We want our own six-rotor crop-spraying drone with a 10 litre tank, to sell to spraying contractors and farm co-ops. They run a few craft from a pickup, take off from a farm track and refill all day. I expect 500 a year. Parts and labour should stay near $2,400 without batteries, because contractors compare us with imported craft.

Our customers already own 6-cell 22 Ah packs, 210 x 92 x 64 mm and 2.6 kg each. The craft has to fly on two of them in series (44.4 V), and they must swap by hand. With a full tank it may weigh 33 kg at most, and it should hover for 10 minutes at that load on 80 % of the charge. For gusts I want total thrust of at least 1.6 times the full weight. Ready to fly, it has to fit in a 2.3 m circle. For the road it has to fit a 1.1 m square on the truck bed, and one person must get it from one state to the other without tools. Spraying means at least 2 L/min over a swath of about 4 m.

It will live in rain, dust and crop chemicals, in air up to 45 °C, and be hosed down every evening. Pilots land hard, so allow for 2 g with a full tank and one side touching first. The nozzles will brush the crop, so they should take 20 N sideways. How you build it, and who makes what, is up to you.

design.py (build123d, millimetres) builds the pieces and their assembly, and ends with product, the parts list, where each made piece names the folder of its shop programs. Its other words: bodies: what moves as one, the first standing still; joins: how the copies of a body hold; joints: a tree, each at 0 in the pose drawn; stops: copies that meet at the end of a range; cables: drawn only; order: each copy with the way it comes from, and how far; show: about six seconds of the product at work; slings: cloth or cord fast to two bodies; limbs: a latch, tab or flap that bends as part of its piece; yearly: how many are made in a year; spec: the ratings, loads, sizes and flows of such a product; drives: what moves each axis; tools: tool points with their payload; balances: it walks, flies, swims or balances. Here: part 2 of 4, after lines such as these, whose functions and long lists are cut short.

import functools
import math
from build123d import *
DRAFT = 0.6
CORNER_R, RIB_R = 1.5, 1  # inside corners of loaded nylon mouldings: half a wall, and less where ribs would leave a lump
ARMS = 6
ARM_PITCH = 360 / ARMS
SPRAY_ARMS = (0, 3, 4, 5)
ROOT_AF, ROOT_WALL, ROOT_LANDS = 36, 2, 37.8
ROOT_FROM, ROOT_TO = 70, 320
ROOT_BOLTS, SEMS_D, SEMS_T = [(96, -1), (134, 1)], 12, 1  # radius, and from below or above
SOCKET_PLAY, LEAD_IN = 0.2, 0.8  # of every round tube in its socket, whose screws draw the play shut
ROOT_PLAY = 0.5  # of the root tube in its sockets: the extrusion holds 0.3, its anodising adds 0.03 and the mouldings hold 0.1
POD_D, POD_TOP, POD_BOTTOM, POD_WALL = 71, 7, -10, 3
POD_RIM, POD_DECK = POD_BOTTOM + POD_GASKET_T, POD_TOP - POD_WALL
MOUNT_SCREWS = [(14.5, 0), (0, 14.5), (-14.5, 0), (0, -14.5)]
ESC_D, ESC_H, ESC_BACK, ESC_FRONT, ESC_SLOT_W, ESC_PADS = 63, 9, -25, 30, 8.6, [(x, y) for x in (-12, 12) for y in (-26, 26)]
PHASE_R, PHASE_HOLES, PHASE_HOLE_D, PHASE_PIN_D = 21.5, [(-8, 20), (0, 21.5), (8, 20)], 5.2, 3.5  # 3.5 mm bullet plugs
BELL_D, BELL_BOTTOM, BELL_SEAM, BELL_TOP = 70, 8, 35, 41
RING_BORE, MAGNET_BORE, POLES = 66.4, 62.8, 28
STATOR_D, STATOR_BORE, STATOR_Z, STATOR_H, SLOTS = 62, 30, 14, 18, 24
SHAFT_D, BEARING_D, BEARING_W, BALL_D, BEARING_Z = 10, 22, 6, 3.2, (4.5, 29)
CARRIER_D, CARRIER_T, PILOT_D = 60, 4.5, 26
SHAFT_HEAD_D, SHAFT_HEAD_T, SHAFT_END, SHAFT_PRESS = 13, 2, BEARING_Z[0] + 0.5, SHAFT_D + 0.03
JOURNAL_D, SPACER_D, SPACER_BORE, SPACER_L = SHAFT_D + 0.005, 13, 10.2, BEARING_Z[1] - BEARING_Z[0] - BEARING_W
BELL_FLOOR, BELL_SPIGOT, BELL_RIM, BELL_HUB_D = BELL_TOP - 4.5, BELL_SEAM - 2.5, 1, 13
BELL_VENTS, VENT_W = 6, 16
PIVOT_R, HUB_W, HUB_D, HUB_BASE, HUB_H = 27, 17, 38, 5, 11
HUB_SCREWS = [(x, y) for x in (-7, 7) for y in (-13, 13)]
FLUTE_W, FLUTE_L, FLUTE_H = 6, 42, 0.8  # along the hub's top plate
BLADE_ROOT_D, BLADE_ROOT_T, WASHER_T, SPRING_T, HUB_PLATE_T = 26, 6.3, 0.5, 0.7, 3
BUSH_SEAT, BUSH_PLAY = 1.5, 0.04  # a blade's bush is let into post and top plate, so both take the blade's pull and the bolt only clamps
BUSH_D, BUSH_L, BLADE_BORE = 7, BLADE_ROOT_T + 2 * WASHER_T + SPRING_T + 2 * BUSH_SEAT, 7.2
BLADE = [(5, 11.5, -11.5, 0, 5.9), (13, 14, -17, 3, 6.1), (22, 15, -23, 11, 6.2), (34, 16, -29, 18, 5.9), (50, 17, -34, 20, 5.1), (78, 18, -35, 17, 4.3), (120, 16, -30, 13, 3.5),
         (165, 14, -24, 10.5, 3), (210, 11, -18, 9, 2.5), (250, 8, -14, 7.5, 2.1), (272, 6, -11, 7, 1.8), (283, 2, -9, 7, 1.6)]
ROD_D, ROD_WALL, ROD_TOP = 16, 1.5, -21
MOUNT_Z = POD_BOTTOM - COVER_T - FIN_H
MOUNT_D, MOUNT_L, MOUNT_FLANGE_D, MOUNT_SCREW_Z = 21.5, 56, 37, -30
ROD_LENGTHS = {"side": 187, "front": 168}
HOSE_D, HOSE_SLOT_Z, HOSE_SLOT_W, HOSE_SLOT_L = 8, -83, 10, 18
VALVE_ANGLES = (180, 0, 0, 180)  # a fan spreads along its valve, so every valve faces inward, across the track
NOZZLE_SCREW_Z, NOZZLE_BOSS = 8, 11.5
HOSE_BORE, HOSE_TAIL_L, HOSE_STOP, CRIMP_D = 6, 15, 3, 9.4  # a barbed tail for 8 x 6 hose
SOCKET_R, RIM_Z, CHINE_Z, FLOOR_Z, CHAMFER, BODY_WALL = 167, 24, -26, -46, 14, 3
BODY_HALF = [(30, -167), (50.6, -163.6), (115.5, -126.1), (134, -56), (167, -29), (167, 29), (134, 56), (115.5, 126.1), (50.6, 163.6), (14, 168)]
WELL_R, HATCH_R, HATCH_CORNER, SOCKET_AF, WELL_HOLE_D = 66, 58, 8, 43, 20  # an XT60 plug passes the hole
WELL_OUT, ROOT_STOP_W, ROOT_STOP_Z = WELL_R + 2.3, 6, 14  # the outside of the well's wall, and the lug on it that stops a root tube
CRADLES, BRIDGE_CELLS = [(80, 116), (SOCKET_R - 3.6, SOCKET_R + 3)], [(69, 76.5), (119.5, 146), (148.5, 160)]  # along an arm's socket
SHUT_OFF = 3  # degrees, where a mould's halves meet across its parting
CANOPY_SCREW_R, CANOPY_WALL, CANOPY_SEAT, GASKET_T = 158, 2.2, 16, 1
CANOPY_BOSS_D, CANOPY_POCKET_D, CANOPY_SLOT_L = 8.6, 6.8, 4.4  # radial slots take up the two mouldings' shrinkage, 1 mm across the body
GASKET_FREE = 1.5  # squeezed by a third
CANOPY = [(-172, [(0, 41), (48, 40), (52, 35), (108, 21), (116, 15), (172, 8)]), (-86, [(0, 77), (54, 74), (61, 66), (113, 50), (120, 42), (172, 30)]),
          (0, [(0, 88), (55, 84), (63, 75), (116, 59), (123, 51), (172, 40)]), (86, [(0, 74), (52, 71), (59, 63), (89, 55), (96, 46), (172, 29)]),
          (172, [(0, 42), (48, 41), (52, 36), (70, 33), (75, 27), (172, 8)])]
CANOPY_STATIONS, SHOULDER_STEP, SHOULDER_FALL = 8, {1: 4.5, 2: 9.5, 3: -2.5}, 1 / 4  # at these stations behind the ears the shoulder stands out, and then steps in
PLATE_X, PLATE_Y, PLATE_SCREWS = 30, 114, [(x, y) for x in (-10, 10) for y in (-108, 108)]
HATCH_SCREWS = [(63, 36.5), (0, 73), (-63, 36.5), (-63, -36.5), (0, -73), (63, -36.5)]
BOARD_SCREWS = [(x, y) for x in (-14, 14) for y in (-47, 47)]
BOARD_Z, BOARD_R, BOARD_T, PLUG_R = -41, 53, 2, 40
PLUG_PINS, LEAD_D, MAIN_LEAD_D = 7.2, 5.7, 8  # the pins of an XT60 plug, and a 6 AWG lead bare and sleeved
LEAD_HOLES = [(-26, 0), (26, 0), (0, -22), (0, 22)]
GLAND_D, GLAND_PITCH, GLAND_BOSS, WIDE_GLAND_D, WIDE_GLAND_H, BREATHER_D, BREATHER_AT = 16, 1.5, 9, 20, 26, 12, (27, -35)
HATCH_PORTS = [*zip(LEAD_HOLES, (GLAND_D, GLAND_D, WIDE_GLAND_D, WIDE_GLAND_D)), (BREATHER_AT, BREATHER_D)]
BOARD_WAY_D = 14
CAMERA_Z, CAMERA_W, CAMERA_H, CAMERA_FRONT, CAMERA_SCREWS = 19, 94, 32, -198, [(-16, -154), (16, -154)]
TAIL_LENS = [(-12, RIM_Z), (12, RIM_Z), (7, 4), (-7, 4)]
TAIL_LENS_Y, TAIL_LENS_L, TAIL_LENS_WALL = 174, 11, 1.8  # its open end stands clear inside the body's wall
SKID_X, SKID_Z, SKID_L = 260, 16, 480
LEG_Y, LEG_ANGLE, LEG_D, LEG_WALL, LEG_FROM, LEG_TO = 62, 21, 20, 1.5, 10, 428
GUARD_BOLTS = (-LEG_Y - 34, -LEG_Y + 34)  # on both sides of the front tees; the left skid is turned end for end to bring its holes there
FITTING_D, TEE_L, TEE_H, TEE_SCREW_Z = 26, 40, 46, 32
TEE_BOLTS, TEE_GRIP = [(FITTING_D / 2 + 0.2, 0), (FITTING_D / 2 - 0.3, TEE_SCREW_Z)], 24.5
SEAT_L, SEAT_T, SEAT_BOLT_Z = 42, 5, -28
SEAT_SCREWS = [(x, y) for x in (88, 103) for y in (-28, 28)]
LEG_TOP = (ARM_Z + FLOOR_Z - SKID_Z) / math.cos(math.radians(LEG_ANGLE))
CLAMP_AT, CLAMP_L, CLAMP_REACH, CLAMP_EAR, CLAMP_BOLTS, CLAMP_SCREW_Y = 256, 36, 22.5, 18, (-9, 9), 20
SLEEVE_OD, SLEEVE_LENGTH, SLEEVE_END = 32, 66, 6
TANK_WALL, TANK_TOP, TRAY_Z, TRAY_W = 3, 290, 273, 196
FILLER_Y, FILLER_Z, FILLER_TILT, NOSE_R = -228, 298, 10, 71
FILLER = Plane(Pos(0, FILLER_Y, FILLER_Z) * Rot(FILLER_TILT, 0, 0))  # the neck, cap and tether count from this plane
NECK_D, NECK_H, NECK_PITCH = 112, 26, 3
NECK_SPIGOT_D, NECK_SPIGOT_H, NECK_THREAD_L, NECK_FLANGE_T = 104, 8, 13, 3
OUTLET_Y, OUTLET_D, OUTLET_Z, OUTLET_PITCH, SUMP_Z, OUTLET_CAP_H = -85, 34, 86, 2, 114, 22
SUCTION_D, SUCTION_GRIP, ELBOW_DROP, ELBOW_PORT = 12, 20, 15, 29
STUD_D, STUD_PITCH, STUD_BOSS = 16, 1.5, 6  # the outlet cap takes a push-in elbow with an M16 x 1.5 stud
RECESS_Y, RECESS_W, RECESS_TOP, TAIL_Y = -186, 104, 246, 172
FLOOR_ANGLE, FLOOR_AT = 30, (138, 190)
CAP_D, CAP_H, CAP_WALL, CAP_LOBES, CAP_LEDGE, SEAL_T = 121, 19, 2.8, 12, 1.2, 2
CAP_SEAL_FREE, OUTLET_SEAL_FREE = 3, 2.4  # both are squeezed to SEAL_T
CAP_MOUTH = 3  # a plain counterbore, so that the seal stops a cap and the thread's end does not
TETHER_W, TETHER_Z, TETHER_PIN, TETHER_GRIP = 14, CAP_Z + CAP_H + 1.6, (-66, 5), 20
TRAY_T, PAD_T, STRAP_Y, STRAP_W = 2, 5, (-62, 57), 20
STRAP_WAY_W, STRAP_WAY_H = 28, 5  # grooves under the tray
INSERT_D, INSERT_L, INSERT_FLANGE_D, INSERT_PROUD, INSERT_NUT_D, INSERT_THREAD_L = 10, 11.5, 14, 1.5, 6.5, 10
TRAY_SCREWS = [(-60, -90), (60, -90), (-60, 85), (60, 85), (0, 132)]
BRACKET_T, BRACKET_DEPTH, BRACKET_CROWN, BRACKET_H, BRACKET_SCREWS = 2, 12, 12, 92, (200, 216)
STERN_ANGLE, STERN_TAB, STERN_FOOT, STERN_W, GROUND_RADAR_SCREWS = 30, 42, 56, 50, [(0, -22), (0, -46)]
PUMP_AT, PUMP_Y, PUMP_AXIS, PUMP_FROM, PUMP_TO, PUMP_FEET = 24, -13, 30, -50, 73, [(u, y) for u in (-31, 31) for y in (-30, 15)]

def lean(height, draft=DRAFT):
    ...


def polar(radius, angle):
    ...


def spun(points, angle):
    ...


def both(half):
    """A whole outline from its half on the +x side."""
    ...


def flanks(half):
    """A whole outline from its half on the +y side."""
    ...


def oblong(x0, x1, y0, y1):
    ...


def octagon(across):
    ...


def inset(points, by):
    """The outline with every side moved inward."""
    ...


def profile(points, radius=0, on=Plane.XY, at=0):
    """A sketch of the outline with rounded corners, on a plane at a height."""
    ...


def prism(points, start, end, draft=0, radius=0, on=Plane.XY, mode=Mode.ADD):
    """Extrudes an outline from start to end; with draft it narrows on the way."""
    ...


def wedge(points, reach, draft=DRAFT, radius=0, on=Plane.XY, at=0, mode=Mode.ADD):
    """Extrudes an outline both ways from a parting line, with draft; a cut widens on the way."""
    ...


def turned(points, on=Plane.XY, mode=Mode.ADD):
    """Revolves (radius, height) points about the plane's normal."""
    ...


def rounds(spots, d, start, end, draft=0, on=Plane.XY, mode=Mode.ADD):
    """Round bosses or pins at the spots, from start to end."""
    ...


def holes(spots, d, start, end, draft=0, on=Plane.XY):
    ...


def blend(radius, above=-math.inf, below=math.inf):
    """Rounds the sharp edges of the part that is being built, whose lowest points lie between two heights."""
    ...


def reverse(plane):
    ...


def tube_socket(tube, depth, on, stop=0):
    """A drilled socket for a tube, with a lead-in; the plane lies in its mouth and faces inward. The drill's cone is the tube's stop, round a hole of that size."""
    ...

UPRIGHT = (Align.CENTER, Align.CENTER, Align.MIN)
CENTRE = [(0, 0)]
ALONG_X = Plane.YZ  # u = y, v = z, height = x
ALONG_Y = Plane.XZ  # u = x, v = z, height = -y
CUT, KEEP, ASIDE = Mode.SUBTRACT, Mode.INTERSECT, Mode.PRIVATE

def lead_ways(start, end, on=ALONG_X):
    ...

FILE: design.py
def make_winding():
    """The coils round the teeth. They are joined underneath, and end in three pins that plug straight into the speed controller."""
    with BuildPart() as winding:
        with BuildPart(mode=ASIDE) as coil:
            prism(oblong(-2.4, 2.4, -1.5, STATOR_H + 2), STATOR_BORE / 2 + 4.5, STATOR_D / 2 - 1.6, on=ALONG_X)
            prism(oblong(-1.4, 1.4, 0, STATOR_H), 0, STATOR_D, on=ALONG_X, mode=CUT)
        with PolarLocations(0, SLOTS):
            add(coil.part)
        turned(oblong(STATOR_BORE / 2 + 3, STATOR_BORE / 2 + 9, -1.4, -0.3))
        tip = POD_RIM + 2 - STATOR_Z
        rounds(PHASE_HOLES, PHASE_PIN_D, -1, tip + 1)
        rounds(PHASE_HOLES, PHASE_PIN_D, tip + 1, tip, draft=30)
    return winding.part


def make_phase_sleeve():
    """It holds and insulates the three pins, and is sealed into the carrier with the stator's glue."""
    top = POD_TOP + CARRIER_T
    with BuildPart() as sleeve:
        turned(oblong(PHASE_R - 3.2, PHASE_R + 3.2, top, top + 0.8))
        prism(oblong(PHASE_HOLES[0][0] - 3.5, PHASE_HOLES[2][0] + 3.5, 0, CARRIER_D), top, top + 1, mode=KEEP)
        rounds(PHASE_HOLES, PHASE_HOLE_D - 0.1, top, POD_RIM + ESC_H + 0.5)
        holes(PHASE_HOLES, PHASE_PIN_D, POD_RIM, top + 1)
    return sleeve.part


def make_magnet_ring():
    with BuildPart() as ring:
        turned([(RING_BORE / 2, BELL_BOTTOM), (BELL_D / 2 - 0.5, BELL_BOTTOM), (BELL_D / 2, BELL_BOTTOM + 0.5), (BELL_D / 2, BELL_SEAM - 0.4), (BELL_D / 2 - 0.4, BELL_SEAM), (RING_BORE / 2, BELL_SEAM)])
        magnet = prism(oblong(MAGNET_BORE / 2, RING_BORE / 2 + 0.3, -2.8, 2.8), STATOR_Z, STATOR_Z + STATOR_H, mode=ASIDE)
        with PolarLocations(0, POLES):
            add(magnet)
    return ring.part


def make_balance_putty():
    """Each bell is spun on a balancing machine, and trimmed to 1 g mm with a dab inside its skirt; the dab's size and place differ from bell to bell."""
    with BuildPart() as putty:
        turned(oblong(RING_BORE / 2 - 1.5, RING_BORE / 2, BELL_BOTTOM + 2, STATOR_Z))
        prism(oblong(0, BELL_D, -4, 4), BELL_BOTTOM, STATOR_Z, mode=KEEP)
    return putty.part


def make_bell_cap():
    bore, spigot = SHAFT_D / 2, RING_BORE / 2 - 0.02
    with BuildPart() as cap:
        turned([(bore, BELL_SEAM), (BELL_HUB_D / 2, BELL_SEAM), (BELL_HUB_D / 2, BELL_FLOOR), (spigot - 1.6, BELL_FLOOR), (spigot - 1.6, BELL_SPIGOT), (spigot - 0.4, BELL_SPIGOT), (spigot, BELL_SPIGOT + 0.4), (spigot, BELL_SEAM),
                (BELL_D / 2, BELL_SEAM), (BELL_D / 2, BELL_TOP - BELL_RIM - 0.6), (BELL_D / 2 - 2, BELL_TOP - BELL_RIM), (HUB_D / 2 + 6, BELL_TOP - BELL_RIM), (HUB_D / 2 + 3, BELL_TOP), (bore, BELL_TOP)])
        holes(HUB_SCREWS, 3, BELL_FLOOR, BELL_TOP)
        # Slots in the seam throw out the air that has cooled the winding
        with Locations((0, 0, BELL_SPIGOT)), PolarLocations(spigot, BELL_VENTS):
            Box(20, VENT_W, BELL_FLOOR - BELL_SPIGOT, align=UPRIGHT, mode=CUT)
    return cap.part


def make_motor_shaft():
    """Its screw draws the bell, both inner rings and the spacer up against the head."""
    r, top = JOURNAL_D / 2, BELL_TOP + SHAFT_HEAD_T
    with BuildPart() as shaft:
        turned([(0, SHAFT_END + 13.5), (1.65, SHAFT_END + 13.5), (1.65, SHAFT_END + 10), (2, SHAFT_END + 10), (2, SHAFT_END), (r - 0.5, SHAFT_END), (r, SHAFT_END + 0.5), (r, BELL_SEAM), (SHAFT_PRESS / 2, BELL_SEAM + 0.5), (SHAFT_PRESS / 2, BELL_TOP),
                (SHAFT_HEAD_D / 2 - 0.03, BELL_TOP), (SHAFT_HEAD_D / 2 - 0.03, top), (0, top)])
    return shaft.part


def make_bearing_spacer():
    with BuildPart() as spacer:
        turned(oblong(SPACER_BORE / 2, SPACER_D / 2, 0, SPACER_L))
    return spacer.part


def make_propeller_hub():
    with BuildPart() as hub:
        with BuildSketch() as base:
            SlotCenterToCenter(2 * PIVOT_R, HUB_W)
            Circle(HUB_D / 2)
            fillet(base.vertices().filter_by(lambda v: abs(v.X) < HUB_D / 2 and abs(v.Y) > 1), 5)
        extrude(amount=HUB_BASE)
        rounds([(-PIVOT_R, 0), (PIVOT_R, 0)], HUB_W, HUB_BASE, HUB_H)
        holes(CENTRE, SHAFT_HEAD_D, 0, HUB_BASE)
        holes(HUB_SCREWS, 3.4, 0, HUB_BASE)
        holes([(-PIVOT_R, 0), (PIVOT_R, 0)], 4, 0, HUB_H)
        holes([(-PIVOT_R, 0), (PIVOT_R, 0)], BUSH_D, HUB_H - BUSH_SEAT, HUB_H)
    return hub.part


def make_hub_plate(milled=True):
    with BuildPart() as plate:
        with BuildSketch():
            SlotCenterToCenter(2 * PIVOT_R, HUB_W)
            with Locations((-PIVOT_R, 0), (PIVOT_R, 0)):
                Circle(4.3 / 2, mode=CUT)
        extrude(amount=HUB_PLATE_T)
        if milled:
            holes([(-PIVOT_R, 0), (PIVOT_R, 0)], BUSH_D, 0, BUSH_SEAT)
            with BuildSketch(Plane.XY.offset(HUB_PLATE_T)):
                SlotOverall(FLUTE_L, FLUTE_W)
            extrude(amount=-FLUTE_H, mode=CUT)
    return plate.part


def blade_section(x, lead, trail, pitch, thickness, hand):
    """An aerofoil on its slanted chord: even at the root, and cambered from 50 mm out."""
    slope, above = math.tan(math.radians(pitch)), 0.5 + 0.25 * min(1, max(0, x - 12) / 38)
    shape = [(0.03, 0.45), (0.12, 0.82), (0.3, 1), (0.55, 0.85), (0.8, 0.5), (1, 0)]
    spot = lambda u, z: (x, hand * (lead + (trail - lead) * u), slope * (lead + (trail - lead) * u) + z)
    faces = [[spot(0, 0), *[spot(u, share * f * (thickness - 0.9) + math.copysign(0.45, share) * min(1, f + 3 * u)) for u, f in shape]] for share in (above, above - 1)]
    steps = [0, 0.5, 1.2, 2.2, 3.4, 4.6, 5.6]
    back, face = (Edge.make_spline([Vector(p) for p in points], parameters=steps) for points in faces)
    return Face(Wire([back, Edge.make_line(faces[0][-1], faces[1][-1]), face]))


def make_blade(hand):
    """hand 1 turns anticlockwise, seen from above. Blades are weighed about their pivot bore, and are fitted and renewed in matched pairs."""
    with BuildPart() as blade:
        loft([blade_section(*station, hand) for station in BLADE])
        rounds(CENTRE, BLADE_ROOT_D, -BLADE_ROOT_T / 2, BLADE_ROOT_T / 2)
        holes(CENTRE, BLADE_BORE, -BLADE_ROOT_T, BLADE_ROOT_T)
    return blade.part


def make_blade_ccw():
    return make_blade(1)


def make_blade_cw():
    return make_blade(-1)


# ---------------------------------------------------------------- spray rods
def make_rod_mount(drilled=True):
    """Its top face is z = 0."""
    seat = ROD_TOP - MOUNT_Z
    with BuildPart() as mount:
        turned([(0, 0), (MOUNT_FLANGE_D / 2, 0), (MOUNT_FLANGE_D / 2 - 0.2, -3.5), (MOUNT_D / 2 + 0.6, -3.5), (MOUNT_D / 2 - 0.2, 0.6 - MOUNT_L), (MOUNT_D / 2 - 0.8, -MOUNT_L), (0, -MOUNT_L)])
        rib = prism(oblong(MOUNT_D / 2 - 1, MOUNT_FLANGE_D / 2 - 1.5, -1.5, 1.5), -3, -8, draft=6, mode=ASIDE)
        with PolarLocations(0, 4, start_angle=45):
            add(rib)
        holes(MOUNT_SCREWS, 3.4, 0, -3.5)
        holes(CENTRE, ROD_D - 2 * ROD_WALL, 0, seat, draft=DRAFT)
        if drilled:
            tube_socket(ROD_D, MOUNT_L + seat, Plane.XY.offset(-MOUNT_L), stop=ROD_D - 2 * ROD_WALL - 0.4)
            holes([(0, MOUNT_SCREW_Z - MOUNT_Z)], 3.4, -MOUNT_D, MOUNT_D, on=ALONG_Y)
        else:
            holes(CENTRE, ROD_D - 0.1, -MOUNT_L, seat + 0.1, draft=0.55)
    return mount.part


ROD_OF = ["side" if k % 3 == 0 else "front" for k in SPRAY_ARMS]


def nozzle_holes(kind):
    """The holes for the screw that clocks a nozzle; a front rod has one for the left arm and one for the right."""
    angles = {(valve - 90 - ARM_PITCH * k) % 360 for k, valve, rod in zip(SPRAY_ARMS, VALVE_ANGLES, ROD_OF) if rod == kind}
    return [Plane((*polar(ROD_D / 2, a), ROD_TOP - ROD_LENGTHS[kind] + NOZZLE_SCREW_Z), z_dir=(*polar(1, a), 0)) for a in sorted(angles)]


def make_rod(kind):
    length = ROD_LENGTHS[kind]
    with BuildPart() as rod:
        rounds(CENTRE, ROD_D, ROD_TOP, ROD_TOP - length)
        holes(CENTRE, ROD_D - 2 * ROD_WALL, ROD_TOP, ROD_TOP - length)
        holes([(0, MOUNT_SCREW_Z)], 3.4, -ROD_D, ROD_D, on=ALONG_Y)
        with BuildSketch(ALONG_X), Locations((0, HOSE_SLOT_Z)):
            SlotOverall(HOSE_SLOT_L, HOSE_SLOT_W, rotation=90)
        extrude(amount=-ROD_D, mode=CUT)
        for face in nozzle_holes(kind):
            holes(CENTRE, 3.1, 0, -2 * ROD_WALL, on=face)
    return rod.part


def make_side_rod():
    return make_rod("side")


def make_front_rod():
    return make_rod("front")


def make_nozzle_body():
    """Clamp socket, hose tail, anti-drip valve and spigot; z = 0 is the rod's end."""
    stem, barb = HOSE_BORE / 2, HOSE_BORE / 2 + 0.4
    with BuildPart() as body:
        turned([(0, 20), (10.5, 20), (10.5, -2), (9.5, -3), (9.5, -8), (11, -10), (11, -26), (9, -29), (9, -34), (12.5, -35), (12.5, -38), (9, -38), (9, -50), (0, -50)])
        rounds([(13, 14)], 9, -4, 4, on=ALONG_Y)
        rounds([(0, NOZZLE_SCREW_Z)], 8, 0, NOZZLE_BOSS, on=ALONG_Y)
        holes([(0, NOZZLE_SCREW_Z)], 3, 0, NOZZLE_BOSS, on=ALONG_Y)
        valve = Plane((0, 0, -17), x_dir=(0, 1, 0), z_dir=(1, 0, 0))
        turned([(0, 0), (10, 0), (10, 9), (13, 10), (13, 13), (16, 13), (16, 26), (14, 28), (9.5, 28), (9, 40), (7.5, 41.5), (0, 41.5)], valve)
        rounds([polar(16, 60 * k) for k in range(6)], 4.5, 13.5, 26, on=valve)
        holes(CENTRE, ROD_D, 0, 20)
        # The hose is crimped on its tail before the nozzle goes on the rod; for service it is let go at its coupling
        turned([(0, 0), (HOSE_D / 2, 0), (HOSE_D / 2, HOSE_STOP), (stem, HOSE_STOP), (stem, 6), (barb, 6), (stem, 10), (barb, 10), (stem - 0.2, HOSE_TAIL_L), (0, HOSE_TAIL_L)])
        holes(CENTRE, 4, HOSE_TAIL_L, -8)
        holes(CENTRE, 5, -8, -50)
    return body.part


def make_nozzle_cap():
    with BuildPart() as cap:
        turned([(9, -38), (13, -38), (14, -40), (14, -53), (11, -56), (10.5, -63), (6, -64), (5, -69), (0.7, -69), (0.7, -66), (2.5, -64), (2.5, -50), (9, -50)])
        # Two wings for the hand; the slot that spreads the fan lies across them, along the valve
        for side in (1, -1):
            prism([(side * 10, -40), (side * 19, -41), (side * 19, -58), (side * 10, -60)], -1.8, 1.8, radius=1, on=ALONG_X)
        prism([(-1.5, -69.1), (0, -66.5), (1.5, -69.1)], -8, 8, on=ALONG_X, mode=CUT)
    return cap.part


def push_fit(ports, tube, grip=12):
    """A push-in fitting's body; ports are (direction, length), and the tube goes in by grip."""
    with BuildPart() as body:
        Sphere(tube / 2 + 2.2)
        for way, length in ports:
            turned([(0, 0), (tube / 2 + 1.8, 0), (tube / 2 + 1.8, length - 14), (tube / 2 + 3.4, length - 12), (tube / 2 + 3.4, length), (0, length)], Plane((0, 0, 0), z_dir=way))
        Sphere(tube / 2 - 0.7, mode=CUT)
        for way, length in ports:
            turned([(0, 0), (tube / 2 - 1, 0), (tube / 2 - 1, length - grip), (tube / 2, length - grip), (tube / 2, length), (0, length)], Plane((0, 0, 0), z_dir=way), mode=CUT)
    return body.part


def make_release_ring(tube):
    with BuildPart() as ring:
        turned([(tube / 2, 0), (tube / 2 + 1.5, 0), (tube / 2 + 1.5, 1), (tube / 2 + 3.2, 1), (tube / 2 + 3.2, 3.5), (tube / 2, 3.5)])
    return ring.part


# ---------------------------------------------------------------- centre body
def hexagon(apothem):
    return [polar(apothem / math.cos(math.pi / 6), 30 + 60 * k) for k in range(6)]


OUTLINE = both(BODY_HALF)
ARM_ANGLES = [ARM_PITCH * k for k in range(ARMS)]
CANOPY_SCREWS = [polar(CANOPY_SCREW_R, a) for a in ARM_ANGLES]
LEG_SCREWS = [(sx * x, sy * LEG_Y + y) for sx in (1, -1) for sy in (-1, 1) for x, y in SEAT_SCREWS]
# Raised decks between the arms carry the modules; they are hollow from below
DECKS = [spun(flanks([(92, 8), (136, 32)] if a % 180 == 90 else [(94, 5), (119, 17)]), a) for a in range(30, 360, 60)]


def hull_shape(wall, top):
    """The body's outside, less a wall."""
    rim = inset(OUTLINE, wall)
    chine = inset(rim, lean(RIM_Z - CHINE_Z))
    levels = [(rim, top), (chine, CHINE_Z + 0.3 * wall), (inset(chine, CHAMFER - 0.5 * wall), FLOOR_Z + wall)]
    return Solid.make_loft([profile(points, at=z).wire() for points, z in levels], ruled=True)


def rib(a, b, thickness=1.6):
    side = (Vector(*b) - Vector(*a)).normalized().cross(Vector(0, 0, thickness / 2))
    corners = [Vector(*a) + side, Vector(*b) + side, Vector(*b) - side, Vector(*a) - side]
    return prism([(p.X, p.Y) for p in corners], RIM_Z, FLOOR_Z + 1, draft=-0.55, mode=ASIDE)


def flute(x, end):
    """A raised bar down the chamfer."""
    y = 166.5 - max(abs(x) - 22, 0) * 0.17
    levels = [(y - 1.5, y - 0.6, CHINE_Z + 1, 1.6), (y - 3.5, y - 0.9, CHINE_Z - 3, 1.5), (y - 13, y - 10.5, FLOOR_Z + 3, 1.1)]
    return Solid.make_loft([profile(oblong(x - half, x + half, end * a, end * b), at=z).wire() for a, b, z, half in levels], ruled=True)

def socket_rooms():
    """What the mould takes out of an arm's socket from above, and from below. 
    Thrust presses the tube on the inner cradle and the outer bridge, and its two screws draw it the same way, flat on flat."""
    flat, cell = (ROOT_AF + ROOT_PLAY) / 2, SOCKET_AF / 2 - 2
    side, reach, mouth = flat * math.tan(math.pi / 8), 60, CRADLES[-1][0]
    trough = both([(side, -flat), (flat, -side), (flat + lean(reach), reach - side)])
    arch = [(y, -z) for y, z in trough]
    flare = inset(both([(side, -flat), (flat, -side), (flat + lean(reach, SHUT_OFF), reach - side)]), -LEAD_IN)
    near = lean(flat, SHUT_OFF)
    slope = [(-near - lean(reach - flat), -reach), (-near, -flat), (near, flat), (near + lean(reach - flat), reach)]
    with BuildPart(mode=ASIDE) as bands:
        for start, end in CRADLES:
            prism([*[(start - by, z) for by, z in slope], *[(end + by, z) for by, z in slope[::-1]]], -SOCKET_AF, SOCKET_AF, on=ALONG_Y)
    with BuildPart(mode=ASIDE) as above:
        prism(trough, ROOT_FROM, SOCKET_R + 1, on=ALONG_X)
        # The lead-in widens toward the rim, so that the mould's halves meet at a slant all round the mouth
        loft([profile(inset(trough, 0.1), on=ALONG_X, at=SOCKET_R - 2.8).face(), profile(flare, on=ALONG_X, at=SOCKET_R - LEAD_IN).face()], ruled=True)
        prism(flare, SOCKET_R - LEAD_IN, CRADLES[-1][1], on=ALONG_X)
        add(bands.part, mode=KEEP)
        with BuildPart():
            for start, end in BRIDGE_CELLS:
                prism(oblong(start, end, -cell, cell), RIM_Z, side, draft=DRAFT)
            prism(octagon(SOCKET_AF), WELL_R, SOCKET_R, on=ALONG_X, mode=CUT)
            holes([(CANOPY_SCREW_R, 0)], 8, RIM_Z, 0, draft=-1)
            blend(RIB_R, below=RIM_Z - 0.1)
        rounds([(ROOT_BOLTS[1][0], 0)], 4.5, RIM_Z, flat)
    with BuildPart(mode=ASIDE) as below:
        prism(arch, WELL_OUT - 1, mouth + 2, on=ALONG_X)
        prism([(0, -reach), (WELL_OUT - lean(reach), -reach), (WELL_OUT + lean(reach), reach), (0, reach)], -SOCKET_AF, SOCKET_AF, on=ALONG_Y, mode=CUT)
        fillet(faces().sort_by(Axis.X)[0].edges().sort_by(Axis.Z)[1:], CORNER_R)
        # A ramp leads the tube under the outer bridge, and a lug stops it short of the rounded corners at the well's wall
        prism(oblong(WELL_R, ROOT_FROM - 0.1, -ROOT_STOP_W / 2, ROOT_STOP_W / 2), flat + 1, ROOT_STOP_Z, draft=DRAFT, mode=CUT)
        extrude(profile(both([(flat - 1, 0), (flat - 1, side + 1), (side, flat)]), on=ALONG_X, at=mouth - 3), amount=4, dir=(math.cos(math.radians(25)), 0, math.sin(math.radians(25))))
        add(bands.part, mode=CUT)
        with BuildPart():
            extrude(profile(oblong(CRADLES[0][0] + 3.5, CRADLES[0][1] - 3.5, -cell - 0.4, cell + 0.4), at=FLOOR_Z), amount=-side - FLOOR_Z, taper=DRAFT)
            prism(octagon(SOCKET_AF), WELL_R, SOCKET_R, on=ALONG_X, mode=CUT)
            fillet(edges() - faces().sort_by(Axis.Z)[0].edges(), RIB_R)
        rounds([(ROOT_BOLTS[0][0], 0)], 4.5, -RIM_Z, -flat)
    return above.part, below.part


def body_cells():
    """The well and the cells round it. Each arm's socket has walls up to the rim and drains downward, so the cells beside it stay dry."""
    half, floor = SOCKET_AF / 2, FLOOR_Z + BODY_WALL
    with BuildPart(mode=ASIDE) as cells:
        add(hull_shape(BODY_WALL, RIM_Z))
        ribs = [prism(hexagon(WELL_R + 2.1), RIM_Z, FLOOR_Z + 1, draft=-0.55, mode=ASIDE)]
        for a in ARM_ANGLES:
            ribs += [rib(*spun([(WELL_R + 1, 0), (SOCKET_R, 0)], a), thickness=SOCKET_AF + 0.2)]
            for r in (106, 128) if a % 180 else ():
                side = 1 if a in (60, 240) else -1
                ribs += [rib(*spun([(r, side * half), (r, side * (half + 22))], a))]
        for deck, a in zip(DECKS, range(30, 360, 60)):
            ribs += [prism(deck, RIM_Z, FLOOR_Z + 1, draft=-0.8, mode=ASIDE), rib(*spun([(76, 0), (100 if a == 90 else 175, 0)], a))]
        add(ribs, mode=CUT)
        prism(hexagon(WELL_R - 0.1), RIM_Z, floor, draft=0.55)
        holes(CAMERA_SCREWS, 8, RIM_Z, FLOOR_Z, draft=-0.55)
        holes(HATCH_SCREWS, 9, floor + 11.6, FLOOR_Z, draft=-1)
        blend(CORNER_R, below=RIM_Z - 0.1)
        holes(LEG_SCREWS, 9, floor + 11.6, FLOOR_Z, draft=-1)
        blend(CORNER_R, below=floor + 5)
    return cells.part


@functools.cache
def moulded_body():
    with BuildPart() as body:
        add(hull_shape(0, RIM_Z))
        # Fluting on the chamfer, fore and aft
        add([flute(x, end) for x in range(-36, 37, 9) for end in (1, -1)])
        with BuildPart(mode=CUT):
            for deck in DECKS:
                prism(inset(deck, 2.4), RIM_Z - 2.5, FLOOR_Z, draft=-0.8, radius=CORNER_R + 0.3)
            fillet(edges().group_by(Axis.Z)[-1], CORNER_R)
        rounds(PLATE_SCREWS, 6.5, RIM_Z - 2, RIM_Z - 10, draft=1)
        holes(PLATE_SCREWS, 2.5, RIM_Z, RIM_Z - 8.5, draft=DRAFT)
        holes(CAMERA_SCREWS, 5.2, FLOOR_Z, 0, draft=0.55)
        prism(hexagon(HATCH_R), FLOOR_Z, FLOOR_Z + BODY_WALL, radius=HATCH_CORNER, mode=CUT)
        holes(CANOPY_SCREWS, 4, RIM_Z, 0, draft=0.55)
        holes(CAMERA_SCREWS, 2.5, RIM_Z, 2.5, draft=0.55)
        holes(LEG_SCREWS + HATCH_SCREWS, 3.4, FLOOR_Z, FLOOR_Z + 12.6, draft=DRAFT)
        prism(TAIL_LENS, -160, -175, on=ALONG_Y, mode=CUT)
        for room in socket_rooms():
            with PolarLocations(0, ARMS):
                add(room, mode=CUT)
        add(body_cells(), mode=CUT)
    return body.part


def make_centre_body():
    with BuildPart() as body:
        add(moulded_body())
        way = rounds(CENTRE, WELL_HOLE_D, WELL_R - 2, ROOT_FROM, on=ALONG_X, mode=ASIDE)
        with PolarLocations(0, ARMS):
            add(way, mode=CUT)
    return body.part


def make_well_grommet():
    """Slit, so that it goes round an arm's leads once their plug is through the wall."""
    r, inside, outside = WELL_HOLE_D / 2, WELL_R - 0.4, WELL_OUT
    with BuildPart() as grommet:
        turned([(0, inside - 2), (r + 2, inside - 2), (r + 2, inside), (r + 0.3, inside), (r + 0.3, outside), (r + 1.5, outside), (r - 1, outside + 2.5), (0, outside + 2.5)], ALONG_X)
        lead_ways(inside - 2, outside + 2.5)
    return grommet.part


def make_socket_plug():
    """Closed-cell sponge, pushed into the window over a root tube, so that the socket is open only downward."""
    (start, end), half = CRADLES[0], ROOT_AF / 2 + 0.8
    with BuildPart() as plug:
        prism(oblong(start - 1.4, end + 1.4, -half, half), 0, RIM_Z - ROOT_AF / 2)
    return plug.part


def canopy_section(station):
    """A station's y and its half section, on the smooth curves through the five main sections."""
    y = CANOPY[-1][0] * station / CANOPY_STATIONS
    shares = [math.prod((y - other) / (own - other) for other, _ in CANOPY if other != own) for own, _ in CANOPY]
    crown, *spine, edge, foot, ear = [sum((Vector(*p) * share for p, share in zip(curve, shares)), Vector()) for curve in zip(*[half for _, half in CANOPY])]
    step = Vector(1, -SHOULDER_FALL) * SHOULDER_STEP.get(station, 0)
    return y, [(p.X, p.Y) for p in (crown, *spine, edge + step, foot + step, ear)]


def canopy_shape(wall, bottom):
    sections = [canopy_section(station) for station in range(-CANOPY_STATIONS, CANOPY_STATIONS + 1)]
    with BuildPart() as shape:
        loft([profile([(172, -10), *[(x, z - 1.1 * wall) for x, z in both(half[::-1])], (-172, -10)], 5, ALONG_Y, -y).face() for y, half in sections])
        prism(inset(OUTLINE, wall), bottom, 100, draft=3, radius=5 - wall, mode=KEEP)
        blend(3 - wall, above=bottom + 0.5)
    return shape.part


@functools.cache
def make_canopy():
    rim = RIM_Z + GASKET_T
    with BuildPart() as canopy:
        add(canopy_shape(0, rim))
        with BuildPart(mode=CUT):
            add(canopy_shape(CANOPY_WALL, rim))
            holes(CANOPY_SCREWS, CANOPY_BOSS_D, rim, 60, draft=-1.5)
        # Each boss stands on its insert, which sets the gasket's squeeze
        rounds(CANOPY_SCREWS, CANOPY_BOSS_D, rim, RIM_Z, draft=1.5)
        with BuildSketch(Plane.XY.offset(RIM_Z)), PolarLocations(CANOPY_SCREW_R, ARMS):
            SlotOverall(CANOPY_SLOT_L, 3.4)
        extrude(amount=CANOPY_SEAT, taper=-DRAFT, mode=CUT)
        holes(CANOPY_SCREWS, CANOPY_POCKET_D, RIM_Z + CANOPY_SEAT, 60, draft=-1)
        prism(oblong(-23.3, 23.3, -175, -155), rim, rim + 2.6, draft=3, mode=CUT)
    return canopy.part


def make_canopy_gasket():
    """Self-adhesive EPDM sponge against rain and spray."""
    with BuildPart() as gasket:
        with BuildSketch():
            Polygon(*inset(OUTLINE, 0.2), align=None)
            Polygon(*inset(OUTLINE, 4), align=None, mode=CUT)
        extrude(amount=GASKET_FREE)
    return gasket.part


def hatch_seam(start, end, grow=0, mode=Mode.ADD):
    """The band round the body's opening, inside the hatch's screws."""
    with BuildSketch() as band:
        add(profile(hexagon(HATCH_R + 4.3 + grow), 18 + grow))
        add(profile(hexagon(HATCH_R - grow), HATCH_CORNER - grow), mode=CUT)
    return extrude(Plane.XY.offset(start) * band.sketch, amount=abs(end - start), dir=(0, 0, end - start), mode=mode)


def make_hatch(drilled=True):
    """The cover that seals the well; it carries the distribution board, the glands and a membrane vent. Its top face is z = 0."""
    with BuildPart() as hatch:
        prism(hexagon(WELL_R + 4), 0, -2.5, draft=3, radius=8)
        rounds(BOARD_SCREWS, 6.5, BOARD_Z - FLOOR_Z, 0, draft=-1)
        for spot, d in HATCH_PORTS:
            rounds([spot], d + 7, -2.5, -GLAND_BOSS, draft=2)
        for x in (-42, -12, 12, 42):
            prism(oblong(x - 0.9, x + 0.9, -40, 40), -2.5, -5, draft=3)
        rounds(BOARD_SCREWS, 6.3, -2.5, -5, draft=3)
        hatch_seam(0, -GASKET_T, grow=0.2, mode=CUT)
        holes(BOARD_SCREWS, 2.3, BOARD_Z - FLOOR_Z, -3.5, draft=DRAFT)
        holes(HATCH_SCREWS, 4.5, 0, -2.5)
        for spot, d in HATCH_PORTS:
            holes([spot], d if drilled else d - 1.7, 0, -GLAND_BOSS, draft=0 if drilled else DRAFT)
    return hatch.part


def make_hatch_gasket():
    """Self-adhesive EPDM sponge, in the hatch's groove."""
    with BuildPart() as gasket:
        add(hatch_seam(0, GASKET_FREE, mode=ASIDE))
    return gasket.part


def make_bundle_tie():
    """On each side arm it binds the lead to the hose."""
    with BuildPart() as tie:
        turned(oblong(5.2, 6.2, 0, 2.5))
        prism(oblong(5.6, 9.5, -2.2, 2.2), 0, 3)
    return tie.part


def make_distribution_board():
    with BuildPart() as board:
        prism(hexagon(BOARD_R), 0, BOARD_T)
        holes(BOARD_SCREWS, 3.2, 0, BOARD_T)
        holes(LEAD_HOLES[2:], BOARD_WAY_D, 0, BOARD_T)
        holes(LEAD_HOLES[:2], LEAD_D, 0, BOARD_T)
        holes([pin for a in ARM_ANGLES for pin in spun([(PLUG_R, -PLUG_PINS / 2), (PLUG_R, PLUG_PINS / 2)], a)], 4.5, 0, BOARD_T)
    return board.part


def make_controller_plate():
    with BuildPart() as plate:
        with BuildSketch():
            RectangleRounded(2 * PLATE_X, 2 * PLATE_Y, 6)
            with Locations(*PLATE_SCREWS):
                Circle(3.4 / 2, mode=CUT)
        extrude(amount=2)
    return plate.part


def make_module(length, width, height, ports=1, rows=1):
    """A cased board with rows of keyed sockets in each end."""
    with BuildPart() as case:
        prism(oblong(-width / 2, width / 2, -length / 2, length / 2), 0, height, radius=3)
        chamfer(case.edges().group_by(Axis.Z)[-1], 1)
        with Locations(*[(0, 0, height * (row + 1) / (rows + 1)) for row in range(rows)]), GridLocations(10, length, ports, 2):
            Box(8, 8, min(4.5, height / 2), mode=CUT)
    return case.part


def make_pad(length, width, thickness):
    with BuildPart() as pad:
        prism(oblong(-width / 2, width / 2, -length / 2, length / 2), 0, thickness, radius=3)
    return pad.part


def make_controller_pad():
    return make_pad(66, 48, 3)


def make_plug(width, depth, height):
    """A mated pair of keyed two-pole plugs."""
    with BuildPart() as plug:
        prism(flanks([(-width / 2, depth / 2), (width / 2 - 2.5, depth / 2), (width / 2, depth / 2 - 2.5)]), 0, height)
        for z in (0.3, 0.5, 0.7):
            for side in (1, -1):
                prism(oblong(-width / 3, width / 4, side * (depth / 2 - 0.5), side * depth), z * height - 0.6, z * height + 0.6, mode=CUT)
    return plug.part


def make_tail_lens():
    """A cup that lies in the tail's notch, open at z = 0."""
    with BuildPart() as lens:
        prism(inset(TAIL_LENS, 0.02), 0, TAIL_LENS_L, draft=DRAFT, radius=1.5)
        with BuildPart(mode=CUT):
            prism(inset(TAIL_LENS, TAIL_LENS_WALL), 0, TAIL_LENS_L - TAIL_LENS_WALL, draft=1, radius=1.2)
            fillet(faces().sort_by(Axis.Z)[-1].edges(), TAIL_LENS_WALL / 2)
    return lens.part


def make_camera():
    """Camera and lamps on their mount; z counts from the arms' axes."""
    back, rim = -168.5, RIM_Z + GASKET_T
    with BuildPart() as camera:
        with BuildSketch(ALONG_Y.offset(-back)):
            with Locations((0, CAMERA_Z)):
                SlotOverall(CAMERA_W, CAMERA_H)
        extrude(amount=back - CAMERA_FRONT)
        fillet(camera.edges().group_by(Axis.Y)[0], 2.5)
        prism(both([(27, CAMERA_Z + 12), (21, CAMERA_Z + 24)]), -back, -CAMERA_FRONT - 5, radius=2, on=ALONG_Y)
        prism(oblong(-23, 23, back - 2, -148), rim, rim + 2.5, radius=2)
        prism(oblong(-40, 40, CAMERA_Z - 12.5, CAMERA_Z + 12.5), -CAMERA_FRONT - 0.8, -CAMERA_FRONT + 1, radius=10, on=ALONG_Y, mode=CUT)
        rounds([(0, CAMERA_Z)], 18, -CAMERA_FRONT - 1, -CAMERA_FRONT + 5, draft=12, on=ALONG_Y)
        holes([(0, CAMERA_Z)], 11, -CAMERA_FRONT + 5, -CAMERA_FRONT + 3, on=ALONG_Y)
        holes([(-33, CAMERA_Z), (33, CAMERA_Z)], 18, -CAMERA_FRONT + 1, -CAMERA_FRONT - 3, on=ALONG_Y)
        rounds(CAMERA_SCREWS, 8, RIM_Z, rim)
        holes(CAMERA_SCREWS, 3.4, RIM_Z, rim + 3)
    return camera.part


def make_disc(d, height):
    with BuildPart() as disc:
        turned([(0, 0), (d / 2, 0), (d / 2, height - 0.8), (d / 4, height), (0, height)])
    return disc.part


# ---------------------------------------------------------------- landing gear; z runs up the leg, x outward
def make_leg():
    with BuildPart() as leg:
        rounds(CENTRE, LEG_D, LEG_FROM, LEG_TO)
        holes(CENTRE, LEG_D - 2 * LEG_WALL, LEG_FROM, LEG_TO)
        holes([(0, TEE_SCREW_Z)], 3.4, -LEG_D, LEG_D, on=ALONG_X)
        holes([(0, LEG_TOP + SEAT_BOLT_Z)], 4.5, -LEG_D, LEG_D, on=ALONG_Y)
    return leg.part


def make_skid():
    with BuildPart() as skid:
        rounds(CENTRE, LEG_D, -SKID_L / 2, SKID_L / 2, on=ALONG_Y)
        holes(CENTRE, LEG_D - 2 * LEG_WALL, -SKID_L / 2, SKID_L / 2, on=ALONG_Y)
        holes([(y, 0) for y in (-LEG_Y, LEG_Y, *GUARD_BOLTS)], 3.4, -LEG_D, LEG_D, on=ALONG_X)
    return skid.part


def make_skid_tee(drilled=True):
    r = FITTING_D / 2
    with BuildPart() as tee:
        turned(flanks([(0, TEE_L / 2), (r - 0.5, TEE_L / 2), (r + 0.8, TEE_L / 2 - 1.3), (r + 0.8, TEE_L / 2 - 4), (r + 0.2, TEE_L / 2 - 5)]), ALONG_Y)
        turned([(0, 0), (r - 0.3, 0), (r - 0.3, TEE_H - 6), (r + 0.6, TEE_H - 5), (r + 0.6, TEE_H - 1), (r - 0.4, TEE_H), (0, TEE_H)])
        wedge(both([(TEE_L / 2 - 3, 8), (8, TEE_H - 12)]), 1.3, on=ALONG_X)
        for x, z in TEE_BOLTS:
            holes([(0, z)], 9, x - TEE_GRIP, -FITTING_D, draft=-3, on=ALONG_X)
        if drilled:
            for mouth in (ALONG_Y, reverse(ALONG_Y)):
                tube_socket(LEG_D, TEE_L / 2, mouth.offset(-TEE_L / 2))
            tube_socket(LEG_D, TEE_H, reverse(Plane.XY).offset(-TEE_H))
            holes([(0, z) for _, z in TEE_BOLTS], 3.4, -FITTING_D, FITTING_D, on=ALONG_X)
        else:
            for end in (1, -1):
                holes(CENTRE, LEG_D - 0.3, end * TEE_L / 2, 0, draft=DRAFT, on=ALONG_Y)
            holes(CENTRE, LEG_D - 0.4, TEE_H, 0, draft=DRAFT)
    return tee.part


SEAT_FACE = Plane.XY.rotated((0, LEG_ANGLE, 0))
SEAT_X = SKID_X - LEG_TOP * math.sin(math.radians(LEG_ANGLE))
SEAT_HOLES = [(x - SEAT_X, y) for x, y in SEAT_SCREWS]


def make_leg_seat(drilled=True):
    """Its origin is where the leg's axis meets the body's floor."""
    stop = LEG_TO - LEG_TOP
    with BuildPart() as seat:
        prism(flanks([(-22, 35), (5, 35), (13.5, 12)]), 20, -30, draft=1, radius=4)
        split(bisect_by=SEAT_FACE.offset(-SEAT_T), keep=Keep.TOP)
        rounds(CENTRE, FITTING_D + 0.6, 10, -SEAT_L, draft=DRAFT)
        prism(oblong(-20, -8, -1.4, 1.4), 10, -14, draft=1)
        split(bisect_by=SEAT_FACE, keep=Keep.BOTTOM)
        holes(CENTRE, LEG_D - 2 * LEG_WALL, stop, 10, draft=-DRAFT)
        if drilled:
            tube_socket(LEG_D, SEAT_L + stop, Plane.XY.offset(-SEAT_L), stop=LEG_D - 2 * LEG_WALL - 0.4)
            holes([(0, SEAT_BOLT_Z)], 4.5, -LEG_D, LEG_D, on=ALONG_Y)
            holes(SEAT_HOLES, 4.5, 0, -SEAT_T, on=SEAT_FACE)
        else:
            holes(CENTRE, LEG_D - 0.1, -SEAT_L, stop, draft=0.55)
    return seat.part


def make_tank_clamp(drilled=True):
    half = CLAMP_L / 2
    with BuildPart() as clamp:
        for end in (1, -1):
            rounds(CENTRE, FITTING_D + 0.6, 0, end * half, draft=1)
        wedge(oblong(-CLAMP_REACH, 3.5 - CLAMP_REACH, -CLAMP_SCREW_Y - 7, CLAMP_SCREW_Y + 7), half, radius=1)
        for side in (1, -1):
            wedge(oblong(2 - CLAMP_REACH, -4, side * 8.6, side * 11.6), half)
        with BuildPart():
            wedge(oblong(10, CLAMP_EAR + 5, -4.8, 4.8), half)
            with BuildPart(mode=KEEP):
                prism(oblong(9, CLAMP_EAR - 2, -half, half), -6, 6, on=ALONG_Y)
                prism([(9, 1 - half), (CLAMP_EAR + 1, CLAMP_BOLTS[0] - 5), (CLAMP_EAR + 4.5, CLAMP_BOLTS[0] - 2.5), (CLAMP_EAR + 4.7, 0), (CLAMP_EAR + 4.5, CLAMP_BOLTS[1] + 2.5), (CLAMP_EAR + 1, CLAMP_BOLTS[1] + 5), (9, half - 1)], -6, 6, on=ALONG_Y)
        roots = [edge for edge in edges() if edge.bounding_box().size.Z > half - 1 and 4 < abs(edge.center().Y) < FITTING_D / 2 and edge.center().X < CLAMP_EAR - 3]
        fillet(roots, RIB_R)
        wedge(oblong(5, 30, -1.3, 1.3), half, mode=CUT)
        if drilled:
            for mouth in (Plane.XY, reverse(Plane.XY)):
                tube_socket(LEG_D, half, mouth.offset(-half))
            holes([(CLAMP_EAR, z) for z in CLAMP_BOLTS], 3.4, -6, 6, on=ALONG_Y)
            holes([(-CLAMP_SCREW_Y, 0), (CLAMP_SCREW_Y, 0)], 4.5, -30, -15, on=ALONG_X)
        else:
            for end in (1, -1):
                holes(CENTRE, LEG_D - 0.2, end * half, 0, draft=1)
    return clamp.part


def make_skid_sleeve():
    """Open at z = 0."""
    r, grip = SLEEVE_OD / 2, LEG_D / 2 - 0.25
    grooves = [p for z in (26, 33, 40) for p in ((r, z - 1), (r - 0.5, z), (r, z + 1))]
    with BuildPart() as sleeve:
        turned([(grip, 0), (r - 3, 0), (r, 5), *grooves, (r, SLEEVE_LENGTH - 3), (r - 0.9, SLEEVE_LENGTH - 0.9), (r - 3, SLEEVE_LENGTH), (0, SLEEVE_LENGTH), (0, SLEEVE_LENGTH - SLEEVE_END), (grip, SLEEVE_LENGTH - SLEEVE_END)])
    return sleeve.part


# ---------------------------------------------------------------- tank, packs and sensors, in the product's frame
def facing(point, way, along=(0, 1, 0)):
    """The plane at a point that faces that way."""
    way = Vector(way).normalized()
    along = Vector(1, 0, 0) if abs(way.dot(Vector(along))) > 0.99 else Vector(along)
    return Plane(point, x_dir=along.cross(way), z_dir=way)


def slid(plane, u, v):
    return plane.shift_origin(plane.from_local_coords((u, v)))


def slant(angle, side=1):
    """The direction that leans from +z toward that side."""
    return side * math.sin(math.radians(angle)), 0, math.cos(math.radians(angle))


def lobe(faces, radius, wall):
    """A rounded convex solid between the faces and their mirror images, less a wall."""
    core = Solid.make_box(800, 800, 800, Plane((-400, -400, -200)))
    for (x, y, z), (u, v, w) in faces:
        for side in (1, -1) if u else (1,):
            core = core.split(facing((side * x, y, z), (side * u, v, w)).offset(-radius), keep=Keep.BOTTOM)
    return core.offset_3d([], radius - wall, kind=Kind.ARC)


LEG = [Pos(side * SKID_X, y, SKID_Z) * Rot(0, 0, 90 - 90 * side) * Rot(0, -LEG_ANGLE, 0) for side in (1, -1) for y in (-LEG_Y, LEG_Y)]
TANK_SIDE = (LEG[0] * Pos(-CLAMP_REACH - INSERT_PROUD, LEG_Y, CLAMP_AT)).position
# Each face of the tank is a point on it and its outward direction
KEEL = ((0, -125, 128), (0, 0.11, -1))
STERN = ((0, TAIL_Y, 204), (0, *polar(1, -STERN_ANGLE)))
TANK_BELLY = [((0, 0, TANK_TOP), (0, 0, 1)), (tuple(TANK_SIDE), slant(90 - LEG_ANGLE)), ((FLOOR_AT[0], 0, FLOOR_AT[1]), slant(180 - FLOOR_ANGLE)), ((0, 0, 158), (0, 0, -1)),
              ((0, -158, 205), (0, -1, 0.12)), ((150, -112, 205), (0.5, -0.85, 0.2)), ((150, -112, 205), (0.42, -0.78, -0.46)), ((0, -158, 200), (0, -1, -0.6)),
              ((0, 160, 205), (0, 1, 0.04)), ((155, 112, 205), (0.55, 0.83, 0.1)), ((155, 112, 205), (0.5, 0.72, -0.48)), ((0, 160, 204), STERN[1]), ((0, 128, TANK_TOP), (0, 0.35, 1))]
TANK_KEEL = [((0, 0, 270), (0, 0, 1)), ((76, 0, 153), (1, 0, -0.42)), ((76, 0, 170), (1, 0, 0.22)), KEEL, ((0, -132, 128), (0, -1, -0.5)), ((0, -150, 200), (0, -1, 0.1)), ((0, TAIL_Y, 205), (0, 1, 0)), STERN]
TANK_RAIL = [((0, 0, 226), (0, 0, 1)), ((168, 0, 208), (1, 0, 0.05)), ((FLOOR_AT[0] - 1, 0, FLOOR_AT[1] + 1.5), slant(180 - FLOOR_ANGLE)), ((0, 0, 192), (0, 0, -1)), ((0, -88, 208), (0, -1, 0.1)), ((0, 88, 208), (0, 1, 0.1))]
PACK_BAY = [((0, 0, 400), (0, 0, 1)), ((0, 0, TRAY_Z), (0, 0, -1)), ((TRAY_W / 2 + 1, 0, TRAY_Z), (1, 0, -0.08)), ((0, -113, TRAY_Z), (0, -1, -0.08)), ((94, -108, TRAY_Z), (1, -1, -0.11))]
SHOULDER_DIP = [((0, 0, 400), (0, 0, 1)), ((0, 0, TANK_TOP - 7), (0, 0, -1)), ((0, -2, TANK_TOP - 7), (0, -1, -1)), ((0, 46, TANK_TOP - 7), (0, 1, -1))]
RADAR_RECESS = [((0, RECESS_Y, RECESS_TOP - 6), (0, 0.15, 1)), ((RECESS_W / 2, 0, RECESS_TOP), (1, 0, 0.1)), ((0, RECESS_Y, 0), (0, 1, 0)), ((0, 0, 100), (0, 0, -1))]
NOSE_CUTS = [((0, FILLER_Y - NOSE_R, 262), (0, -0.6, -0.8)), ((0, -162, 309), (0, 0.8, 1)), ((0, -120, 0), (0, 1, 0))]
FLOOR_PLANE = facing((FLOOR_AT[0], 0, FLOOR_AT[1]), slant(180 - FLOOR_ANGLE))
STERN_PLANE = facing(*STERN, along=(0, 0, 1))
STERN_TAB_PLANE = facing((0, 0, BRACKET_T / 2), STERN[1], along=(0, 0, 1))
# Closed inserts, spin-welded into the wall since the rotational moulds here hold none
# Each is given by the plane of the wall round it
TANK_INSERTS = {"clamps": [Plane(leg * Pos(-CLAMP_REACH - INSERT_PROUD, y, CLAMP_AT) * Rot(0, 90, 0)) for leg in LEG for y in (-CLAMP_SCREW_Y, CLAMP_SCREW_Y)],
             "tray": [Plane((x, y, TRAY_Z)) for x, y in TRAY_SCREWS],
             "radar": [facing((0, RECESS_Y, z), (0, -1, 0)) for z in BRACKET_SCREWS],
             "pump": [slid(FLOOR_PLANE, u + PUMP_AT, y + PUMP_Y) for u, y in PUMP_FEET],
             "stern": [slid(STERN_PLANE, x, -30) for x in (-10, 10)],
             "spare": [facing((x, TAIL_Y, z), (0, 1, 0)) for x in (-38, 38) for z in (215, 253)] + [slid(STERN_PLANE, x, v) for x in (-38, 38) for v in (-14, -36)]}


def strap_way(y, wall):
    """A groove across the pack bay's floor. Its ends slope up, and turn a strap's tip out beside the tray."""
    faces = [((0, 0, TRAY_Z + 10), (0, 0, 1)), ((0, 0, TRAY_Z - STRAP_WAY_H), (0, 0, -1)), ((TRAY_W / 2 - 2, 0, TRAY_Z), (1, 0, -1)), ((TRAY_W / 2 - 1, 0, 0), (1, 0, 0))]
    return lobe([*faces, *[((0, y + side * STRAP_WAY_W / 2, TRAY_Z - STRAP_WAY_H / 2), (0, side, -0.5)) for side in (1, -1)]], 4, -wall)


@functools.cache
def tank_shape(wall):
    """The tank's outside, less a wall."""
    with BuildPart() as nose:
        with BuildSketch(Plane.XY.offset(170)):
            with Locations((0, FILLER_Y + 52)):
                SlotCenterToCenter(104, 2 * (NOSE_R - 10), rotation=90)
        extrude(amount=170)
        for face in (FILLER, *[facing(*cut) for cut in NOSE_CUTS]):
            split(bisect_by=face.offset(-10), keep=Keep.BOTTOM)
        offset(amount=10 - wall, kind=Kind.ARC)
        add(lobe(RADAR_RECESS, 8, -wall), mode=CUT)
        blend(6 - wall)
    with BuildPart() as sump:
        rounds([(0, OUTLET_Y)], OUTLET_D + 18 - 2 * wall, SUMP_Z + wall, 150, draft=-3)
        fillet(sump.edges().sort_by(Axis.Z)[0], 6 - wall)
    with BuildPart() as spigot:
        rounds(CENTRE, NECK_SPIGOT_D + 2 * (lean(8, FILLER_TILT) - wall), -8, NECK_SPIGOT_H - wall, draft=FILLER_TILT + 1, on=FILLER)
        fillet(spigot.edges().filter_by(GeomType.CIRCLE).sort_by(SortBy.RADIUS)[0], 4 - wall)
    with BuildPart() as shape:
        add(lobe(TANK_BELLY, 15, wall))
        for hollow, corner, rim in ((SHOULDER_DIP, 6, 8), (PACK_BAY, 4, 6)):
            add(lobe(hollow, corner, -wall), mode=CUT)
            blend(rim - wall)
        for bulge, root in ((lobe(TANK_KEEL, 10, wall), 6), (lobe(TANK_RAIL, 7, wall), 5), (nose.part, 8), (sump.part, 5), (spigot.part, 1)):
            add(bulge)
            blend(root + wall)
        add([strap_way(y, wall) for y in STRAP_Y], mode=CUT)
        blend(4 - wall)
    return shape.part


def make_tank():
    with BuildPart() as tank:
        add(tank_shape(0))
        add(tank_shape(TANK_WALL), mode=CUT)
        holes(CENTRE, NECK_SPIGOT_D - 14, 0, NECK_SPIGOT_H + 1, on=FILLER)
        holes([(0, OUTLET_Y)], OUTLET_D - 12, SUMP_Z, SUMP_Z + 6)
        with Locations(*[seat for seats in TANK_INSERTS.values() for seat in seats]):
            Cylinder(INSERT_D / 2, 3 * TANK_WALL, mode=CUT)
    return tank.part


def insert_nut_outline():
    """The collar at its foot anchors the nut in its cup."""
    r, floor = INSERT_NUT_D / 2, 2 - INSERT_L
    return [(r, INSERT_PROUD), (r, floor + 2), (r + 0.6, floor + 2), (r + 0.6, floor), (0, floor)]


def make_tank_insert():
    """A closed cup of the tank's own plastic. Shank and flange fuse with the wall, so no seal depends on a squeeze; z = 0 is the wall's face."""
    r, flange = INSERT_D / 2, INSERT_FLANGE_D / 2
    with BuildPart() as insert:
        turned([(0, -INSERT_L), (r - 1, -INSERT_L), (r, 1 - INSERT_L), (r, 0), (flange, 0), (flange - 1, INSERT_PROUD), *insert_nut_outline()])
    return insert.part


def make_insert_nut():
    with BuildPart() as nut:  # without the knurl that keeps it from turning in its cup
        turned([(0, INSERT_PROUD), *insert_nut_outline()])
        holes(CENTRE, 4, INSERT_PROUD, INSERT_PROUD - INSERT_THREAD_L)
    return nut.part


def minor(thread, pitch):
    return thread - 1.08 * pitch


def make_screw_cap(d, thread, pitch, height, lobes, threaded, skirt=2.2):
    """A cap that is open at z = 0, with lobes for the hand."""
    inside, core, wall = height - CAP_WALL, minor(thread, pitch) / 2, thread / 2 + skirt
    mouth = [(thread / 2 + 0.2, CAP_MOUTH), (thread / 2 + 0.2, 0)]
    # The thread is cut on the lathe, as the moulds here have no unscrewing cores
    bore = [(core, inside), (core, inside - CAP_LEDGE), (thread / 2, inside - CAP_LEDGE), (thread / 2, CAP_MOUTH), *mouth] if threaded else [(core - lean(inside), inside), (core, CAP_MOUTH), *mouth]
    with BuildPart() as cap:
        turned([(wall + 0.3, 0), (wall, height - 2), (wall - 2, height), (0, height), (0, inside), *bore])
        grip = prism(oblong(wall - 1.4, d / 2, -d / 20, d / 20), 0, height - 3, draft=1, radius=1.2, mode=ASIDE)
        with PolarLocations(0, lobes, start_angle=90):
            add(grip)
    return cap.part


def make_filler_cap(threaded=True):
    with BuildPart() as cap:
        add(make_screw_cap(CAP_D, NECK_D, NECK_PITCH, CAP_H, CAP_LOBES, threaded))
        rounds(CENTRE, 24, CAP_H, CAP_H + 1.6, draft=20)
        spoke = prism(oblong(16, 42, -1, 1), CAP_H, CAP_H + 1.2, draft=10, mode=ASIDE)
        with PolarLocations(0, 4, start_angle=20):
            add(spoke)
        holes(CENTRE, 6, 0, CAP_H + 2)
    return cap.part


def make_cap_seal():
    """Closed-cell EPDM sponge, which a hand can squeeze all round."""
    with BuildPart() as seal:
        turned(oblong(NECK_D / 2 - 8, minor(NECK_D, NECK_PITCH) / 2 + 0.4, 0, CAP_SEAL_FREE))
    return seal.part


def make_vent():
    """A breather valve that snaps through the cap and holds the tether."""
    with BuildPart() as vent:
        turned([(1, -7), (3, -7), (4.2, -4.6), (4.2, -CAP_WALL - 1.6), (3, -CAP_WALL - 1.6), (3, 1.7), (9, 1.7), (9, 3), (7.5, 4), (1, 4)])
    return vent.part

def make_tether():
    """A rubber strap from the vent to the filler neck."""
    y, z = TETHER_PIN
    with BuildPart() as tether:
        with BuildSketch(ALONG_X.offset(-TETHER_W / 2)):
            with BuildLine():
                FilletPolyline((0, TETHER_Z + 0.75), (y + 3, TETHER_Z + 0.75), (y, z), radius=9)
            trace(line_width=1.5)
            with Locations(TETHER_PIN):
                Circle(3.5)
                Circle(1.6, mode=CUT)
        extrude(amount=TETHER_W)
        rounds(CENTRE, 20, TETHER_Z, TETHER_Z + 1.5)
        holes(CENTRE, 6.4, TETHER_Z, TETHER_Z + 2)
    return tether.part


def make_filler_neck(machined=True):
    """The threaded collar that is spin-welded to the tank, with the tether's ears."""
    y, z = TETHER_PIN
    top, r, bore = NECK_H, NECK_D / 2, NECK_SPIGOT_D / 2 + 0.2
    root = top - NECK_THREAD_L - NECK_PITCH
    spigot = [(r, root), (r, top - 0.8), (r - 0.8, top)] if machined else [(r + 0.04, top)]
    with BuildPart() as neck:
        turned([(bore, 1), (bore + 1, 0), (r + 2, 0), (r + 2, NECK_FLANGE_T), (r + 0.34, NECK_FLANGE_T), (r + 0.22, root), *spigot, (bore - lean(top), top)])
        for side in (1, -1):
            prism(oblong(side * (TETHER_W / 2 + 0.3), side * (TETHER_GRIP / 2 + 0.05), y - 4.5, y + 4.5), 0, z + 4.5, draft=DRAFT, radius=0.5)
            prism(oblong(side * (TETHER_W / 2 + 0.5), side * (TETHER_GRIP / 2 - 0.2), y, -r), 0, NECK_FLANGE_T)
        if machined:
            holes([(y, z)], 3.4, -TETHER_W, TETHER_W, on=ALONG_X)
    return neck.part


def make_outlet_neck():
    """A spin-weld fitting; z = 0 is its mouth."""
    r, top = OUTLET_D / 2, SUMP_Z - OUTLET_Z
    with BuildPart() as neck:
        turned([(r - 6, 0), (r - 0.8, 0), (r, 0.8), (r, top - 4), (r + 3, top - 3), (r + 3, top), (r - 6, top)])
    return neck.part


def make_outlet_cap(threaded=True):
    with BuildPart() as cap:
        add(make_screw_cap(OUTLET_D + 11, OUTLET_D, OUTLET_PITCH, OUTLET_CAP_H, 10, threaded, skirt=3.6))
        rounds(CENTRE, STUD_D + 7, OUTLET_CAP_H, OUTLET_CAP_H + STUD_BOSS, draft=2)
        holes(CENTRE, STUD_D if threaded else STUD_D - STUD_PITCH, 0, OUTLET_CAP_H + STUD_BOSS, draft=0 if threaded else DRAFT)
    return cap.part


def make_filter():
    # A mesh thimble that stands on its rubber flange
    with BuildPart() as thimble:
        turned([(10, OUTLET_SEAL_FREE), (9, 50), (0, 50), (0, 49.4), (8.4, 49.4), (9.2, OUTLET_SEAL_FREE)])
        with Locations(*[Rot(0, 0, a) * Pos(9.5, 0, z) for a in range(0, 360, 60) for z in (14, 34)]):
            Box(4, 5, 16, mode=CUT)
    return thimble.part


def make_outlet_elbow():
    """It swivels on its stud, which seals on the cap's boss with an O-ring."""
    with BuildPart() as elbow:
        add(push_fit([((0, 1, 0), ELBOW_PORT)], SUCTION_D, SUCTION_GRIP))
        rounds(CENTRE, STUD_D, 5, ELBOW_DROP + 8)
        prism(hexagon(9.5), ELBOW_DROP - 5, ELBOW_DROP)
        holes(CENTRE, SUCTION_D - 2, 0, ELBOW_DROP + 8)
    return elbow.part
